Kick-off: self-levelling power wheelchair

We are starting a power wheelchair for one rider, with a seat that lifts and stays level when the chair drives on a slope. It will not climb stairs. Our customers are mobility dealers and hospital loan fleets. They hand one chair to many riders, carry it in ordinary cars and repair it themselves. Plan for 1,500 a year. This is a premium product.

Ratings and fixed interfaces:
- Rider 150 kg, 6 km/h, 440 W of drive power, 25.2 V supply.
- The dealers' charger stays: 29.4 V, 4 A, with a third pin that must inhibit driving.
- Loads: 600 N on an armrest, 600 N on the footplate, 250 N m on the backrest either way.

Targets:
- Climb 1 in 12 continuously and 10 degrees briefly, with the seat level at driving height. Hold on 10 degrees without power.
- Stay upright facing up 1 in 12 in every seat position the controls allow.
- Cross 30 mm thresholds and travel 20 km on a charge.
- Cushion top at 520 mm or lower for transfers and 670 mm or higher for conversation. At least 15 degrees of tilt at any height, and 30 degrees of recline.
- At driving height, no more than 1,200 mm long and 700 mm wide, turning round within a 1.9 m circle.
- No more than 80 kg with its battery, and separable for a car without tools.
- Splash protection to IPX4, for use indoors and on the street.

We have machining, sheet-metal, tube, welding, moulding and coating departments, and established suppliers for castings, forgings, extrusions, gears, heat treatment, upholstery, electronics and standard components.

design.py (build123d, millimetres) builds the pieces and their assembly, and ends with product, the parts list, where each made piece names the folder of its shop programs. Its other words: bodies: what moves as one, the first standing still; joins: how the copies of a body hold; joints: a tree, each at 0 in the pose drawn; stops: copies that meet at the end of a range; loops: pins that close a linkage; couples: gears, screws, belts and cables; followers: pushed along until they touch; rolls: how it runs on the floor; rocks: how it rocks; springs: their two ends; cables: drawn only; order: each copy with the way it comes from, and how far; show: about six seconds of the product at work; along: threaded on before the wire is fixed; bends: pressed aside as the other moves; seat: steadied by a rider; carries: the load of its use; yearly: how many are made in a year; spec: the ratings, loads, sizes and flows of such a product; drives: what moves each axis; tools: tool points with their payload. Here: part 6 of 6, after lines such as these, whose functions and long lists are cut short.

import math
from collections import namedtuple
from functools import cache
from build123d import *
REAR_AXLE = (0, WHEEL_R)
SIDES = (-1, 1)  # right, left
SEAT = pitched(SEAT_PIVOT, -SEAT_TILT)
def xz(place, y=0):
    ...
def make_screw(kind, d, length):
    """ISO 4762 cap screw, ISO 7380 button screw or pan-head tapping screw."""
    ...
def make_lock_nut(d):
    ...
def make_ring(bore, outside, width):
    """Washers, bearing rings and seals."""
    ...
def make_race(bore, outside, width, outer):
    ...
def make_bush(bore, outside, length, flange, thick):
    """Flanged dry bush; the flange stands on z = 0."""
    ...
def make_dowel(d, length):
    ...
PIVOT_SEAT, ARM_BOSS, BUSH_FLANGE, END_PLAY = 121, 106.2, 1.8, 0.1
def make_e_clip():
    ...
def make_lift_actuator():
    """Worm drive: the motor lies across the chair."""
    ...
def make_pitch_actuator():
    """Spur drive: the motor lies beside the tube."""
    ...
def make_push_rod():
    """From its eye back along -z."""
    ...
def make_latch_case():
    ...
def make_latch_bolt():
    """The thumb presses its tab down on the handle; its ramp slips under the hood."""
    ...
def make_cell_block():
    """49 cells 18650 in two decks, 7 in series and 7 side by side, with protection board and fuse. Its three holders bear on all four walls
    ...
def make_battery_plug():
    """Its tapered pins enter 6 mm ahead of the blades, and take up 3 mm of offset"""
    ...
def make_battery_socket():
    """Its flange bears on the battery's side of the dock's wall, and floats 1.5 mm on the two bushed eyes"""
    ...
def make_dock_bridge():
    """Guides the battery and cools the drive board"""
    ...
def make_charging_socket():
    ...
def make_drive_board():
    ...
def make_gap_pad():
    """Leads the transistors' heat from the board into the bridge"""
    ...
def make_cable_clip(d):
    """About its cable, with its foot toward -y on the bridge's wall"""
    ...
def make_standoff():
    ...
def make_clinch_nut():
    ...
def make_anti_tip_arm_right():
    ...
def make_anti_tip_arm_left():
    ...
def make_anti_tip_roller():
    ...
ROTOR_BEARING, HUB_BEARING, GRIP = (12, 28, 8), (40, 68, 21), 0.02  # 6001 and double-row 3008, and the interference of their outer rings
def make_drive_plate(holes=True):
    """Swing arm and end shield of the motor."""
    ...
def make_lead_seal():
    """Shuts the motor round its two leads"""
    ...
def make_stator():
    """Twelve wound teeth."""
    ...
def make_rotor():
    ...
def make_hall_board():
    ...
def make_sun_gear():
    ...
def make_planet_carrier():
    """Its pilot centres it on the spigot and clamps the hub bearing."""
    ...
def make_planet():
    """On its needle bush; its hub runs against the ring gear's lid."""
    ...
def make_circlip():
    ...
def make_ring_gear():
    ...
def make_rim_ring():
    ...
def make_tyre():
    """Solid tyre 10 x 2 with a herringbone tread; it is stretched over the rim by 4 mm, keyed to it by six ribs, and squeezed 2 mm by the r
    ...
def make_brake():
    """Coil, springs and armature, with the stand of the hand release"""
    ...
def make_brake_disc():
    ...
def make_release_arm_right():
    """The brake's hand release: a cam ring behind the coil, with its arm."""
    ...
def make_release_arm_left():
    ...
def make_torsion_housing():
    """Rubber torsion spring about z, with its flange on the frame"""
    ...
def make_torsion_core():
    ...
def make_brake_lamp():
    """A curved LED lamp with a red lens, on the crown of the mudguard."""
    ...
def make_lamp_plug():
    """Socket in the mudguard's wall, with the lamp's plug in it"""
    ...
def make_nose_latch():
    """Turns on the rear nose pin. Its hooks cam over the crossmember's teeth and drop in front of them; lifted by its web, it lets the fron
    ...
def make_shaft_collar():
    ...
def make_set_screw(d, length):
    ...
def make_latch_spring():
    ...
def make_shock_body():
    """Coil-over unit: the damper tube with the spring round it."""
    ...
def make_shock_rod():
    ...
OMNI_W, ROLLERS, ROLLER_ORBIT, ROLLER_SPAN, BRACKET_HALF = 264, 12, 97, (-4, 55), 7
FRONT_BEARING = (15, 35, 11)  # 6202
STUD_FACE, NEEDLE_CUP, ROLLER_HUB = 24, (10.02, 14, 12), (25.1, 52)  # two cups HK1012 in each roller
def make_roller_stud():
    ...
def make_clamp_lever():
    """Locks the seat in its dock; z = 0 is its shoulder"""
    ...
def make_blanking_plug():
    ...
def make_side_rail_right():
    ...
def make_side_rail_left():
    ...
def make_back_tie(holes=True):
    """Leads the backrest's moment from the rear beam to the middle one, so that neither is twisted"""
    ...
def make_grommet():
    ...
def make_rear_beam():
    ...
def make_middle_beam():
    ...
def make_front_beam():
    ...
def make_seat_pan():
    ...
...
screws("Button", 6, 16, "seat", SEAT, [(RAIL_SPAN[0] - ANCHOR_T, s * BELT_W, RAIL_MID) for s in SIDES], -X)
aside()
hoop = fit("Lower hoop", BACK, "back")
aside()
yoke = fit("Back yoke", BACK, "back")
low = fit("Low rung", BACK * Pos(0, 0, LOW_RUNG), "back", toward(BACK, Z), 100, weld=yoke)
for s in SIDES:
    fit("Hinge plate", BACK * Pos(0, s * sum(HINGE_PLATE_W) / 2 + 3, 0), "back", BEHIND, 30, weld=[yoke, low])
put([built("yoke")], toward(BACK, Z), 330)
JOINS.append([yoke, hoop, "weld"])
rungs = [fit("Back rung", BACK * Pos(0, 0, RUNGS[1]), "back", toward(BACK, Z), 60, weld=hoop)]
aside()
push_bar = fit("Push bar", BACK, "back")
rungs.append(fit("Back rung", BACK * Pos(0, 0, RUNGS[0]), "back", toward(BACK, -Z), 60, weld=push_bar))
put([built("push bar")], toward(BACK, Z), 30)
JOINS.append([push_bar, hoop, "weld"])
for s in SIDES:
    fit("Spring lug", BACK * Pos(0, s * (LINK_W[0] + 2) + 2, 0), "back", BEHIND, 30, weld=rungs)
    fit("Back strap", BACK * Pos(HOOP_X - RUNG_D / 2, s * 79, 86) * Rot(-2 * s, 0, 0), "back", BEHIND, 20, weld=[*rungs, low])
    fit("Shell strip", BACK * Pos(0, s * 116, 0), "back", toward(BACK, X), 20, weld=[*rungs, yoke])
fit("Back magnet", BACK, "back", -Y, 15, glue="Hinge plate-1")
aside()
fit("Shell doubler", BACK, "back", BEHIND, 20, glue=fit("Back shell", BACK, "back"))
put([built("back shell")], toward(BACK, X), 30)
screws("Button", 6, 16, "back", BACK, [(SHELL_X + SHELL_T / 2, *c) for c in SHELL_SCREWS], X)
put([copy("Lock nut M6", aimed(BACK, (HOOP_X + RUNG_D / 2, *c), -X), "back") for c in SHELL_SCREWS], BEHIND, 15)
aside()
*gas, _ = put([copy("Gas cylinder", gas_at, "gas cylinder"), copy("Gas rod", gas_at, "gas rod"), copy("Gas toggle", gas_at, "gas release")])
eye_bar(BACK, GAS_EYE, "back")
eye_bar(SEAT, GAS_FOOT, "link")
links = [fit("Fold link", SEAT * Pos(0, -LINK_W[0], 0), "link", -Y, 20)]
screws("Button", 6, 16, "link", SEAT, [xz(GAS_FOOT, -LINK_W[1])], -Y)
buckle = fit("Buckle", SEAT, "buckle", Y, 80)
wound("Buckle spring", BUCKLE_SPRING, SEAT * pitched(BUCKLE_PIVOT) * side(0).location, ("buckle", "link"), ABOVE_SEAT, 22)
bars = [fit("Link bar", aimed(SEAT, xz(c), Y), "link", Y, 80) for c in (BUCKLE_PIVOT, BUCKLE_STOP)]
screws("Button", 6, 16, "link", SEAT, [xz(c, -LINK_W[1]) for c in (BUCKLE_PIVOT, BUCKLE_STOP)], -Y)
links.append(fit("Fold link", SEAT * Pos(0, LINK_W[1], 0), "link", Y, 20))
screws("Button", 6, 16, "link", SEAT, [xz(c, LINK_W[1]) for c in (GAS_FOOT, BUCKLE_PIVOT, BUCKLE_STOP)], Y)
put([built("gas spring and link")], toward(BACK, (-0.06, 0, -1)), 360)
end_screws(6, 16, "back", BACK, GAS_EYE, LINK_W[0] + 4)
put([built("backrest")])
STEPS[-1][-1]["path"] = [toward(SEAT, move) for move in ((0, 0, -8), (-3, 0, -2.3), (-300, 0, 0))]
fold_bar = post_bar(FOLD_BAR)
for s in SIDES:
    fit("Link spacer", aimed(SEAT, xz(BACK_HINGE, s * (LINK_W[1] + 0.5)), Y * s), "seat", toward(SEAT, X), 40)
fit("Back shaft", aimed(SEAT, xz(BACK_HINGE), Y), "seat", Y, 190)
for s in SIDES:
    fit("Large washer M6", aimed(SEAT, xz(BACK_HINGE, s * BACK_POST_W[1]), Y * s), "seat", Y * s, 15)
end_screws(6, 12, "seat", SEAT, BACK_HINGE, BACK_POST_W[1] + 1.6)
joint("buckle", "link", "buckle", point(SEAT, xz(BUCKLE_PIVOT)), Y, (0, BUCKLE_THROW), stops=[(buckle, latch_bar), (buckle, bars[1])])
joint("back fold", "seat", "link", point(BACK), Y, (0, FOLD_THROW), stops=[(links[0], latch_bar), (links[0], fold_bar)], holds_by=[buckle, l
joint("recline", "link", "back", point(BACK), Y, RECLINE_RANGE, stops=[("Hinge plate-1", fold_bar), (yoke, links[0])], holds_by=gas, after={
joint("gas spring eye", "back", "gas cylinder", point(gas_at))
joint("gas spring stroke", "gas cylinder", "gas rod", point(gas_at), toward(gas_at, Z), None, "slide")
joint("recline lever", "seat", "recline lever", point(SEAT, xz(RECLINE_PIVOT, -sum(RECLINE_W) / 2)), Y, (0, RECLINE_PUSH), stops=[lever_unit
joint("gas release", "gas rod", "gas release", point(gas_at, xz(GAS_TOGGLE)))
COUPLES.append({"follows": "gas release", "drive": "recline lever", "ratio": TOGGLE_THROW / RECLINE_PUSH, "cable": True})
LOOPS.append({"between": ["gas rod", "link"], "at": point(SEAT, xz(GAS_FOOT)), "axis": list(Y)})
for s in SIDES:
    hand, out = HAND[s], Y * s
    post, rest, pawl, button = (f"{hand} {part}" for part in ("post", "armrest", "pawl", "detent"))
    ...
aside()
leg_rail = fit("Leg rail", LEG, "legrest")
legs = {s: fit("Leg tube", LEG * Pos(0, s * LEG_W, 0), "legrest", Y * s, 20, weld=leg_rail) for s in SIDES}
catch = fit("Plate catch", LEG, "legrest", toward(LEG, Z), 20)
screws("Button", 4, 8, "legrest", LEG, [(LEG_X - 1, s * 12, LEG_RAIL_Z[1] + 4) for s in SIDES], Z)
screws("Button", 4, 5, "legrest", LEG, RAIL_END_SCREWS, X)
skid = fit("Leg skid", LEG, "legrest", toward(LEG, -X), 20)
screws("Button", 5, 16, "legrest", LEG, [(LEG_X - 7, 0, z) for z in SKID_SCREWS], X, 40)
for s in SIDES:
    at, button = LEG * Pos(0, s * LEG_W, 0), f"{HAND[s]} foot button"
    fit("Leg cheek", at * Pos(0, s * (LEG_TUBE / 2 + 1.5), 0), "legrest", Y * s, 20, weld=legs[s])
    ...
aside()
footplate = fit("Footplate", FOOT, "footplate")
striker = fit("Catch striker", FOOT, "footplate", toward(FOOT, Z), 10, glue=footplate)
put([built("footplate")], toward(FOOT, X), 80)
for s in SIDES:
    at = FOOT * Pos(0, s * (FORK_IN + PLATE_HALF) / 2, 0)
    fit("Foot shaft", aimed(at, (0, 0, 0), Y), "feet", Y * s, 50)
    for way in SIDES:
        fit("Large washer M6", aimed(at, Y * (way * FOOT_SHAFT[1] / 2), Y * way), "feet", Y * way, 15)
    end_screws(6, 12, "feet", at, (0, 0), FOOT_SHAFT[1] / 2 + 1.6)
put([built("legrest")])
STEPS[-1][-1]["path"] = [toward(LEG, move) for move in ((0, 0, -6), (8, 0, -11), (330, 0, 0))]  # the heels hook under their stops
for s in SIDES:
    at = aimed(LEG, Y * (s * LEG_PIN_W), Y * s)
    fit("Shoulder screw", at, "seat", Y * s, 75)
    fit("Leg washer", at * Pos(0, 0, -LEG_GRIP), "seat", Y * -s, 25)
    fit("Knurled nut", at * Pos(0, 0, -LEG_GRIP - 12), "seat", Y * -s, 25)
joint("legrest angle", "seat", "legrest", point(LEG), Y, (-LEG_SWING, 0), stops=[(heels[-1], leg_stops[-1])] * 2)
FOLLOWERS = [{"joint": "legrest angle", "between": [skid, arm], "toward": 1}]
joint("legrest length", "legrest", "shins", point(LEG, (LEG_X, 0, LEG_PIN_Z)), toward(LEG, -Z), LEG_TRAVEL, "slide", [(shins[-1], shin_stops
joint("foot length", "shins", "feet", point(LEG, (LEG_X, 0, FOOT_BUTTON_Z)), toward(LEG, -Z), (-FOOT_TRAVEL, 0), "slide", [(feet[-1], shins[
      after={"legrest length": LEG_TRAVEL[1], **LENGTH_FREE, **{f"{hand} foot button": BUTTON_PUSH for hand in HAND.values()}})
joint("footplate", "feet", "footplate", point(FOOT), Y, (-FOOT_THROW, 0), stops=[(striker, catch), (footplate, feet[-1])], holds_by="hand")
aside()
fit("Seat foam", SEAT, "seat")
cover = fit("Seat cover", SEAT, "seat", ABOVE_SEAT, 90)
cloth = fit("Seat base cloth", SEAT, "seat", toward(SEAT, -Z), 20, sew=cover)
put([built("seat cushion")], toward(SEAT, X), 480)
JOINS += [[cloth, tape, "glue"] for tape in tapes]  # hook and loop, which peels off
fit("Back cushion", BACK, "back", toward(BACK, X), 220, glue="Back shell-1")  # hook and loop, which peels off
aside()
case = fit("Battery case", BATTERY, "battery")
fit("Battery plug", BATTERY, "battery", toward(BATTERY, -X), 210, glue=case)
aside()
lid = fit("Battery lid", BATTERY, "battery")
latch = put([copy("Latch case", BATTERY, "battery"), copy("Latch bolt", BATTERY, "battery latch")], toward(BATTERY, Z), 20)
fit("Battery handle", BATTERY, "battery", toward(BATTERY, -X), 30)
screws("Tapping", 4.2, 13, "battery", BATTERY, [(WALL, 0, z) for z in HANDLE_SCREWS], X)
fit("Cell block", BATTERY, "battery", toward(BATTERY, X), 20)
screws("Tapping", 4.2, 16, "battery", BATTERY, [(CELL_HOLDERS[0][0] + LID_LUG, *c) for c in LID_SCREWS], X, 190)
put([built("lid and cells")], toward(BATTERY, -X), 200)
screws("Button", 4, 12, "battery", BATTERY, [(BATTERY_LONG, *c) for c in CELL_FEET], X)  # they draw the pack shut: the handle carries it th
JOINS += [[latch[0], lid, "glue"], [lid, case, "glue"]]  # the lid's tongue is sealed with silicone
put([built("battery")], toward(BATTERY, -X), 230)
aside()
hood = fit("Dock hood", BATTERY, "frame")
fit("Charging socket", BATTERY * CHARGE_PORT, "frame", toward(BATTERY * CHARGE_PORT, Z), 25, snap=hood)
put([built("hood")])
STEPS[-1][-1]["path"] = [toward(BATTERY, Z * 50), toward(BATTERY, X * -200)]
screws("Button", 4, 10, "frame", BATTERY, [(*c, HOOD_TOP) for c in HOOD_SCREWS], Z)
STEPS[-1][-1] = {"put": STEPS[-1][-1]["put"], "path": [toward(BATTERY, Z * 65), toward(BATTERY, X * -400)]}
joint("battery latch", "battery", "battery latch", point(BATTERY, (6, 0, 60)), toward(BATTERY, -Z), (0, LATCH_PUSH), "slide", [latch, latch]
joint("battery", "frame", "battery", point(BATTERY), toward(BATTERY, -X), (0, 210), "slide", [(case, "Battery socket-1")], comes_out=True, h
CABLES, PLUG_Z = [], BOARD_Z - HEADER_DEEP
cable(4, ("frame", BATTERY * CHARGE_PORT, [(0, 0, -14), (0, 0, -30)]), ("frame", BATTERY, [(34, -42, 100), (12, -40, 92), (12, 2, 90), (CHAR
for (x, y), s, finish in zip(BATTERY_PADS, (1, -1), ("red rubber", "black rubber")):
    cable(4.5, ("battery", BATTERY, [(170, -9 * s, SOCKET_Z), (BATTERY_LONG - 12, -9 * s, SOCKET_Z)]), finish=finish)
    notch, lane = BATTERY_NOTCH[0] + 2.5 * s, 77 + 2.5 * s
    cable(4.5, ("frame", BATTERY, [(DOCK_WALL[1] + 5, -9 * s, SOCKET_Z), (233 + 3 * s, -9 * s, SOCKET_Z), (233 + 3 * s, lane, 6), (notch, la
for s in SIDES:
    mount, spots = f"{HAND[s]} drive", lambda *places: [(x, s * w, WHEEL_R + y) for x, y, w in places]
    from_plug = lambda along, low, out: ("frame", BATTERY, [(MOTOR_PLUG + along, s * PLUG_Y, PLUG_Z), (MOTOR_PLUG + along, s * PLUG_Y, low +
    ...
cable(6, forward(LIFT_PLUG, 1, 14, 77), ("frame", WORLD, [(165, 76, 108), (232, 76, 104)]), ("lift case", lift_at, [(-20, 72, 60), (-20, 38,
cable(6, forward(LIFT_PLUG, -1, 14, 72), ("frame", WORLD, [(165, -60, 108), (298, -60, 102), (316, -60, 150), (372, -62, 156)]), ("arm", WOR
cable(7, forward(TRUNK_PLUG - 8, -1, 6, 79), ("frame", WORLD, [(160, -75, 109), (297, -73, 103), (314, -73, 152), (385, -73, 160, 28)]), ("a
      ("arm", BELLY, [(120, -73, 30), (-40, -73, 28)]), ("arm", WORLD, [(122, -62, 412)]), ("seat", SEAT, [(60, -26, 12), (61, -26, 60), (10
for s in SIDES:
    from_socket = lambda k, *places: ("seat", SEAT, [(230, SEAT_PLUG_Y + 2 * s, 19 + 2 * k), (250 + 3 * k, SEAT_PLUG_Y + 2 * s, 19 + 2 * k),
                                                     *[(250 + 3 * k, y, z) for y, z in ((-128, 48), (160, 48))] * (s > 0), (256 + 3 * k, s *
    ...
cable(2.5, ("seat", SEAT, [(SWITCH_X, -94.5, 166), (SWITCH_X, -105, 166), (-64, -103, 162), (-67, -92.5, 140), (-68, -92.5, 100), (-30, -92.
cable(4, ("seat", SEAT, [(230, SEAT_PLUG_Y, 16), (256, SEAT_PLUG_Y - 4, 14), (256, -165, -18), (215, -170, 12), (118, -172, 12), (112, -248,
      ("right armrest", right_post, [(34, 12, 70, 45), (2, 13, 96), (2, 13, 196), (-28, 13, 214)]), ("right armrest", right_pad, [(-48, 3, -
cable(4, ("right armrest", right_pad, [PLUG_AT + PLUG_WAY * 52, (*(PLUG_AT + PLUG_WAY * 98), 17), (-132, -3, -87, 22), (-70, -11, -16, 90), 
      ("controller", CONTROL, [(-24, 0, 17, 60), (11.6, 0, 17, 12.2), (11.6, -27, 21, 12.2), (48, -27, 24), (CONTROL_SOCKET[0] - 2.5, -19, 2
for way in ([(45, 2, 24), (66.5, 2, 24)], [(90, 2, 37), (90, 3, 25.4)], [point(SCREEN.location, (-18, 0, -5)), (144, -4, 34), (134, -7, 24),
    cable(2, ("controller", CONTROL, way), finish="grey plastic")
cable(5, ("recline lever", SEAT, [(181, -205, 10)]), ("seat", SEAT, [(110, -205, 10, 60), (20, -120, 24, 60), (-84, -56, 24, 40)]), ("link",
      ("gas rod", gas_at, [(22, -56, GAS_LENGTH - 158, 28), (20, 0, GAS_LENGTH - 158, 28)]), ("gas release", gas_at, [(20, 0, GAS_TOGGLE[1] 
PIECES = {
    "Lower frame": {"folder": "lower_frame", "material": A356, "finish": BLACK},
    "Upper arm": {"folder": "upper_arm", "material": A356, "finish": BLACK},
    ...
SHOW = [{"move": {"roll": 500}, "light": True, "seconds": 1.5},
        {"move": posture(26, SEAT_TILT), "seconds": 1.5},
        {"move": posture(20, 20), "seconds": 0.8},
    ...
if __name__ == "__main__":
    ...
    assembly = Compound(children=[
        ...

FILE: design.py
        *[at * make_arm_tray() for at in PLACES["Arm tray"]],  # Arm tray
        *[at * make_arm_pad() for at in PLACES["Arm pad"]],  # Arm pad
        *[at * make_seat_foam() for at in PLACES["Seat foam"]],  # Seat foam
        *[at * make_seat_cover() for at in PLACES["Seat cover"]],  # Seat cover
        *[at * make_seat_base_cloth() for at in PLACES["Seat base cloth"]],  # Seat base cloth
        *[at * make_controller_shell_right() for at in PLACES["Controller shell right"]],  # Controller shell right
        *[at * make_controller_shell_left() for at in PLACES["Controller shell left"]],  # Controller shell left
        *[at * make_dock_bridge() for at in PLACES["Dock bridge"]],  # Dock bridge
        *[at * make_anti_tip_arm_right() for at in PLACES["Anti-tip arm right"]],  # Anti-tip arm right
        *[at * make_anti_tip_arm_left() for at in PLACES["Anti-tip arm left"]],  # Anti-tip arm left
        *[at * make_drive_plate() for at in PLACES["Drive plate"]],  # Drive plate
        *[at * make_rim_ring() for at in PLACES["Rim ring"]],  # Rim ring
        *[at * make_nose_latch() for at in PLACES["Nose latch"]],  # Nose latch
        *[at * make_seat_pan() for at in PLACES["Seat pan"]],  # Seat pan
        *[at * make_back_post() for at in PLACES["Back post"]],  # Back post
        *[at * make_back_tie() for at in PLACES["Back tie"]],  # Back tie
        *[at * make_fold_link() for at in PLACES["Fold link"]],  # Fold link
        *[at * make_buckle() for at in PLACES["Buckle"]],  # Buckle
        *[at * make_hinge_plate() for at in PLACES["Hinge plate"]],  # Hinge plate
        *[at * make_spring_lug() for at in PLACES["Spring lug"]],  # Spring lug
        *[at * make_back_strap() for at in PLACES["Back strap"]],  # Back strap
        *[at * make_shell_strip() for at in PLACES["Shell strip"]],  # Shell strip
        *[at * make_back_shell() for at in PLACES["Back shell"]],  # Back shell
        *[at * make_shell_doubler() for at in PLACES["Shell doubler"]],  # Shell doubler
        *[at * make_arm_slide() for at in PLACES["Arm slide"]],  # Arm slide
        *[at * make_lead_clip() for at in PLACES["Lead clip"]],  # Lead clip
        *[at * make_arm_pawl() for at in PLACES["Arm pawl"]],  # Arm pawl
        *[at * make_arm_spine() for at in PLACES["Arm spine"]],  # Arm spine
        *[at * make_controller_bar() for at in PLACES["Controller bar"]],  # Controller bar
        *[at * make_controller_hanger() for at in PLACES["Controller hanger"]],  # Controller hanger
        *[at * make_leg_hanger() for at in PLACES["Leg hanger"]],  # Leg hanger
        *[at * make_leg_cheek() for at in PLACES["Leg cheek"]],  # Leg cheek
        *[at * make_leg_heel() for at in PLACES["Leg heel"]],  # Leg heel
        *[at * make_leg_skid() for at in PLACES["Leg skid"]],  # Leg skid
        *[at * make_footplate() for at in PLACES["Footplate"]],  # Footplate
        *[at * make_foot_bar() for at in PLACES["Foot bar"]],  # Foot bar
        *[at * make_catch_striker() for at in PLACES["Catch striker"]],  # Catch striker
        *[at * make_post_bracket() for at in PLACES["Post bracket"]],  # Post bracket
        *[at * make_post_stop() for at in PLACES["Post stop"]],  # Post stop
        *[at * make_side_rail_right() for at in PLACES["Side rail right"]],  # Side rail right
        *[at * make_side_rail_left() for at in PLACES["Side rail left"]],  # Side rail left
        *[at * make_rear_beam() for at in PLACES["Rear beam"]],  # Rear beam
        *[at * make_middle_beam() for at in PLACES["Middle beam"]],  # Middle beam
        *[at * make_front_beam() for at in PLACES["Front beam"]],  # Front beam
        *[at * make_arm_post_right() for at in PLACES["Arm post right"]],  # Arm post right
        *[at * make_arm_post_left() for at in PLACES["Arm post left"]],  # Arm post left
        *[at * make_leg_tube() for at in PLACES["Leg tube"]],  # Leg tube
        *[at * make_leg_rail() for at in PLACES["Leg rail"]],  # Leg rail
        *[at * make_back_rung() for at in PLACES["Back rung"]],  # Back rung
        *[at * make_low_rung() for at in PLACES["Low rung"]],  # Low rung
        *[at * make_shin_tube_right() for at in PLACES["Shin tube right"]],  # Shin tube right
        *[at * make_shin_tube_left() for at in PLACES["Shin tube left"]],  # Shin tube left
        *[at * make_push_bar() for at in PLACES["Push bar"]],  # Push bar
        *[at * make_lower_hoop() for at in PLACES["Lower hoop"]],  # Lower hoop
        *[at * make_back_yoke() for at in PLACES["Back yoke"]],  # Back yoke
        *[at * make_drive_board() for at in PLACES["Drive board"]],  # Drive board
        *[at * make_hall_board() for at in PLACES["Hall board"]],  # Hall board
        *[at * make_controller_board() for at in PLACES["Controller board"]],  # Controller board
        *[at * make_lift_actuator() for at in PLACES["Lift actuator"]],  # Lift actuator
        *[at * make_push_rod() for at in PLACES["Lift rod"]],  # Lift rod
        *[at * make_pitch_actuator() for at in PLACES["Pitch actuator"]],  # Pitch actuator
        *[at * make_push_rod() for at in PLACES["Pitch rod"]],  # Pitch rod
        *[at * make_stator() for at in PLACES["Stator"]],  # Stator
        *[at * make_rotor() for at in PLACES["Rotor"]],  # Rotor
        *[at * make_sun_gear() for at in PLACES["Sun gear"]],  # Sun gear
        *[at * make_planet_carrier() for at in PLACES["Planet carrier"]],  # Planet carrier
        *[at * make_planet() for at in PLACES["Planet"]],  # Planet
        *[at * make_ring_gear() for at in PLACES["Ring gear"]],  # Ring gear
        *[at * make_brake() for at in PLACES["Brake"]],  # Brake
        *[at * make_brake_disc() for at in PLACES["Brake disc"]],  # Brake disc
        *[at * make_release_arm_right() for at in PLACES["Release arm right"]],  # Release arm right
        *[at * make_release_arm_left() for at in PLACES["Release arm left"]],  # Release arm left
        *[at * make_torsion_housing() for at in PLACES["Torsion housing"]],  # Torsion housing
        *[at * make_torsion_core() for at in PLACES["Torsion core"]],  # Torsion core
        *[at * make_race(*ROTOR_BEARING, False) for at in PLACES["Rotor bearing inner"]],  # Rotor bearing inner
        *[at * make_race(*ROTOR_BEARING, True) for at in PLACES["Rotor bearing outer"]],  # Rotor bearing outer
        *[at * make_race(*FRONT_BEARING, False) for at in PLACES["Front bearing inner"]],  # Front bearing inner
        *[at * make_race(*FRONT_BEARING, True) for at in PLACES["Front bearing outer"]],  # Front bearing outer
        *[at * make_race(*HUB_BEARING, False) for at in PLACES["Hub bearing inner"]],  # Hub bearing inner
        *[at * make_race(*HUB_BEARING, True) for at in PLACES["Hub bearing outer"]],  # Hub bearing outer
        *[at * make_circlip() for at in PLACES["Circlip"]],  # Circlip
        *[at * make_ring(44, 52, 4) for at in PLACES["Hub seal"]],  # Hub seal
        *[at * make_roller_stud() for at in PLACES["Roller stud"]],  # Roller stud
        *[at * make_ring(*NEEDLE_CUP) for at in PLACES["Needle cup"]],  # Needle cup
        *[at * make_ring(10.1, 18, 1) for at in PLACES["Thrust washer"]],  # Thrust washer
        *[at * make_tyre() for at in PLACES["Tyre"]],  # Tyre
        *[at * make_anti_tip_roller() for at in PLACES["Anti-tip roller"]],  # Anti-tip roller
        *[at * make_shock_body() for at in PLACES["Shock body"]],  # Shock body
        *[at * make_shock_rod() for at in PLACES["Shock rod"]],  # Shock rod
        *[at * make_gas_cylinder() for at in PLACES["Gas cylinder"]],  # Gas cylinder
        *[at * make_gas_rod() for at in PLACES["Gas rod"]],  # Gas rod
        *[at * make_gas_toggle() for at in PLACES["Gas toggle"]],  # Gas toggle
        *[at * make_lever_case() for at in PLACES["Lever case"]],  # Lever case
        *[at * make_recline_lever() for at in PLACES["Recline lever"]],  # Recline lever
        *[at * make_swivel_stud() for at in PLACES["Swivel stud"]],  # Swivel stud
        *[at * make_swivel_sleeve() for at in PLACES["Swivel sleeve"]],  # Swivel sleeve
        *[at * make_clamp_lever() for at in PLACES["Clamp lever"]],  # Clamp lever
        *[at * make_shoulder_screw() for at in PLACES["Shoulder screw"]],  # Shoulder screw
        *[at * make_knurled_nut() for at in PLACES["Knurled nut"]],  # Knurled nut
        *[at * make_ring(10.1, 16, 3) for at in PLACES["Leg washer"]],  # Leg washer
        *[at * make_shaft_collar() for at in PLACES["Shaft collar"]],  # Shaft collar
        *[at * make_set_screw(5, 5) for at in PLACES["Set screw M5x5"]],  # Set screw M5x5
        *[at * make_bend_relief() for at in PLACES["Bend relief"]],  # Bend relief
        *[at * make_cell_block() for at in PLACES["Cell block"]],  # Cell block
        *[at * make_battery_plug() for at in PLACES["Battery plug"]],  # Battery plug
        *[at * make_battery_socket() for at in PLACES["Battery socket"]],  # Battery socket
        *[at * make_charging_socket() for at in PLACES["Charging socket"]],  # Charging socket
        *[at * make_seat_plug() for at in PLACES["Seat plug"]],  # Seat plug
        *[at * make_lamp_plug() for at in PLACES["Lamp plug"]],  # Lamp plug
        *[at * make_back_switch() for at in PLACES["Back switch"]],  # Back switch
        *[at * make_back_magnet() for at in PLACES["Back magnet"]],  # Back magnet
        *[at * make_controller_plug() for at in PLACES["Controller plug"]],  # Controller plug
        *[at * make_joystick() for at in PLACES["Joystick"]],  # Joystick
        *[at * make_display() for at in PLACES["Display"]],  # Display
        *[at * make_keypad() for at in PLACES["Keypad"]],  # Keypad
        *[at * make_thumb_screw() for at in PLACES["Thumb screw"]],  # Thumb screw
        *[at * make_headlamp() for at in PLACES["Headlamp right"]],  # Headlamp right
        *[at * make_headlamp_left() for at in PLACES["Headlamp left"]],  # Headlamp left
        *[at * make_indicator_led() for at in PLACES["Indicator LED"]],  # Indicator LED
        *[at * make_corner_lamp() for at in PLACES["Corner lamp"]],  # Corner lamp
        *[at * make_brake_lamp() for at in PLACES["Brake lamp"]],  # Brake lamp
        *[at * make_back_cushion() for at in PLACES["Back cushion"]],  # Back cushion
        *[at * make_lap_belt() for at in PLACES["Lap belt"]],  # Lap belt
        *[at * make_hook_tape() for at in PLACES["Hook tape"]],  # Hook tape
        *[at * make_plate_catch() for at in PLACES["Plate catch"]],  # Plate catch
        *[at * make_detent_plate() for at in PLACES["Detent plate"]],  # Detent plate
        *[at * make_detent_button() for at in PLACES["Detent button"]],  # Detent button
        *[at * make_plunger_body() for at in PLACES["Plunger body"]],  # Plunger body

        *[at * make_plunger_pin() for at in PLACES["Plunger pin"]],  # Plunger pin
        *[at * make_tube_plug() for at in PLACES["Tube plug"]],  # Tube plug
        *[at * make_shin_glide() for at in PLACES["Shin glide"]],  # Shin glide
        *[at * make_grommet() for at in PLACES["Grommet"]],  # Grommet
        *[at * make_bush(20, 23, 20, 30, BUSH_FLANGE) for at in PLACES["Pivot bush"]],  # Pivot bush
        *[at * make_bush(14, 16, 12, 22, BUSH_FLANGE) for at in PLACES["Seat bush"]],  # Seat bush
        *[at * make_bush(12, 14, 12, 20, 1.4) for at in PLACES["Swing bush"]],  # Swing bush
        *[at * make_blanking_plug() for at in PLACES["Blanking plug"]],  # Blanking plug
        *[at * make_standoff() for at in PLACES["Standoff"]],  # Standoff
        *[at * make_clinch_nut() for at in PLACES["Clinch nut"]],  # Clinch nut
        *[at * make_e_clip() for at in PLACES["E-clip"]],  # E-clip
        *[at * make_ring(14.1, 20, 1) for at in PLACES["Shim"]],  # Shim
        *[at * make_dowel(6, 16) for at in PLACES["Dowel 6x16"]],  # Dowel 6x16
        *[at * make_dowel(5, 16) for at in PLACES["Dowel 5x16"]],  # Dowel 5x16
        *[at * make_dowel(4, 12) for at in PLACES["Dowel 4x12"]],  # Dowel 4x12
        *[at * make_ring(6.4, 16, 1.6) for at in PLACES["Black washer M6"]],  # Black washer M6
        *[at * make_ring(13, 37, 3) for at in PLACES["Large washer M12"]],  # Large washer M12
        *[at * make_ring(6.4, 18, 1.6) for at in PLACES["Large washer M6"]],  # Large washer M6
        *[at * make_ring(8.4, 24, 2) for at in PLACES["Large washer M8"]],  # Large washer M8
        *[at * make_ring(8.4, 20, 2) for at in PLACES["Axle washer"]],  # Axle washer
        *[at * make_lock_nut(6) for at in PLACES["Lock nut M6"]],  # Lock nut M6
        *[at * make_lock_nut(8) for at in PLACES["Lock nut M8"]],  # Lock nut M8
        *[at * make_ring(12, 16, 3) for at in PLACES["Socket nut"]],  # Socket nut
        *[at * make_button_sleeve() for at in PLACES["Button sleeve"]],  # Button sleeve
        *[at * make_foot_button() for at in PLACES["Foot button"]],  # Foot button
        *[at * make_latch_case() for at in PLACES["Latch case"]],  # Latch case
        *[at * make_latch_bolt() for at in PLACES["Latch bolt"]],  # Latch bolt
        *[at * make_buckle_spring() for at in PLACES["Buckle spring"]],  # Buckle spring
        *[at * make_latch_spring() for at in PLACES["Latch spring"]],  # Latch spring
        *[at * make_lead_seal() for at in PLACES["Lead seal"]],  # Lead seal
        *[at * make_gap_pad() for at in PLACES["Gap pad"]],  # Gap pad
        *[at * make_cable_clip(6) for at in PLACES["Cable clip 6"]],  # Cable clip 6
        *[at * make_cable_clip(7) for at in PLACES["Cable clip 7"]],  # Cable clip 7
        *[at * make_cable_clip(8) for at in PLACES["Cable clip 8"]],  # Cable clip 8
        *[at * make_ring(8.4, 16, 0.5) for at in PLACES["Wave washer M8"]],  # Wave washer M8
        *[at * make_dowel(8, 12) for at in PLACES["Dowel 8x12"]],  # Dowel 8x12
        *[at * make_dowel(6, 20) for at in PLACES["Dowel 6x20"]],  # Dowel 6x20
        *[at * make_screw("Button", 3, 6) for at in PLACES["Button screw M3x6"]],  # Button screw M3x6
        *[at * make_screw("Button", 3, 8) for at in PLACES["Button screw M3x8"]],  # Button screw M3x8
        *[at * make_screw("Button", 4, 5) for at in PLACES["Button screw M4x5"]],  # Button screw M4x5
        *[at * make_screw("Button", 4, 6) for at in PLACES["Button screw M4x6"]],  # Button screw M4x6
        *[at * make_screw("Button", 4, 8) for at in PLACES["Button screw M4x8"]],  # Button screw M4x8
        *[at * make_screw("Button", 4, 10) for at in PLACES["Button screw M4x10"]],  # Button screw M4x10
        *[at * make_screw("Button", 4, 12) for at in PLACES["Button screw M4x12"]],  # Button screw M4x12
        *[at * make_screw("Button", 5, 8) for at in PLACES["Button screw M5x8"]],  # Button screw M5x8
        *[at * make_screw("Button", 5, 10) for at in PLACES["Button screw M5x10"]],  # Button screw M5x10
        *[at * make_screw("Button", 5, 12) for at in PLACES["Button screw M5x12"]],  # Button screw M5x12
        *[at * make_screw("Button", 5, 16) for at in PLACES["Button screw M5x16"]],  # Button screw M5x16
        *[at * make_screw("Button", 5, 30) for at in PLACES["Button screw M5x30"]],  # Button screw M5x30
        *[at * make_screw("Button", 6, 8) for at in PLACES["Button screw M6x8"]],  # Button screw M6x8
        *[at * make_screw("Button", 6, 12) for at in PLACES["Button screw M6x12"]],  # Button screw M6x12
        *[at * make_screw("Button", 6, 16) for at in PLACES["Button screw M6x16"]],  # Button screw M6x16
        *[at * make_screw("Button", 6, 20) for at in PLACES["Button screw M6x20"]],  # Button screw M6x20
        *[at * make_screw("Button", 6, 70) for at in PLACES["Button screw M6x70"]],  # Button screw M6x70
        *[at * make_screw("Button", 8, 12) for at in PLACES["Button screw M8x12"]],  # Button screw M8x12
        *[at * make_screw("Button", 8, 16) for at in PLACES["Button screw M8x16"]],  # Button screw M8x16
        *[at * make_screw("Button", 8, 30) for at in PLACES["Button screw M8x30"]],  # Button screw M8x30
        *[at * make_screw("Button", 8, 40) for at in PLACES["Button screw M8x40"]],  # Button screw M8x40
        *[at * make_screw("Cap", 4, 30) for at in PLACES["Cap screw M4x30"]],  # Cap screw M4x30
        *[at * make_screw("Cap", 5, 12) for at in PLACES["Cap screw M5x12"]],  # Cap screw M5x12
        *[at * make_screw("Cap", 5, 16) for at in PLACES["Cap screw M5x16"]],  # Cap screw M5x16
        *[at * make_screw("Cap", 6, 16) for at in PLACES["Cap screw M6x16"]],  # Cap screw M6x16
        *[at * make_screw("Cap", 6, 20) for at in PLACES["Cap screw M6x20"]],  # Cap screw M6x20
        *[at * make_screw("Cap", 8, 12) for at in PLACES["Cap screw M8x12"]],  # Cap screw M8x12
        *[at * make_screw("Cap", 8, 20) for at in PLACES["Cap screw M8x20"]],  # Cap screw M8x20
        *[at * make_screw("Cap", 12, 30) for at in PLACES["Cap screw M12x30"]],  # Cap screw M12x30
        *[at * make_screw("Tapping", 3.5, 13) for at in PLACES["Tapping screw 3.5x13"]],  # Tapping screw 3.5x13
        *[at * make_screw("Tapping", 4.2, 13) for at in PLACES["Tapping screw 4.2x13"]],  # Tapping screw 4.2x13
        *[at * make_screw("Tapping", 4.2, 16) for at in PLACES["Tapping screw 4.2x16"]],  # Tapping screw 4.2x16
    ])

product = {
    "name": "Self-levelling power wheelchair", "yearly": 1500, "pieces": PIECES, "bodies": BODIES, "joins": JOINS, "joints": JOINTS, "stops": STOPS, "loops": LOOPS, "couples": COUPLES, "followers": FOLLOWERS, "springs": SPRINGS, "drives": DRIVES,
    "cables": CABLES, "order": STEPS[0],
    "rolls": {"along": [1, 0, 0], "wheels": [["right wheel", "Tyre-1"], ["left wheel", "Tyre-2"], *[[f"{HAND[s]} front wheel", *[f"Roller tread-{k + 1 + ROLLERS * (s > 0)}" for k in range(ROLLERS)]] for s in SIDES]]},
    "tools": [{"on": "Seat pan-1", "at": point(SEAT, (170, 0, 166)), "payload_kg": 150}],
    "carries": [{"on": ["Seat pan-1"], "newtons": 1470}], "seat": "Seat cover-1",
    "rocks": {"axis": [0, 1, 0], "centre": list(xz(REAR_AXLE)), "range": [-12, 8]},
    "bends": [["Seat cover-1", other] for other in ("Hinge plate-1", "Hinge plate-2", "Fold link-1", "Fold link-2", "Back shell-1")],
    "show": SHOW,
    "spec": {"grams": 63300, "size": [1020, 592, 1040], "volts": 25.2, "watts": 440,
             "loads": [{"on": "Arm spine-1", "newtons": 600}, {"on": "Footplate-1", "newtons": 600}, {"joint": "recline", "newton_metres": 250}]},
}
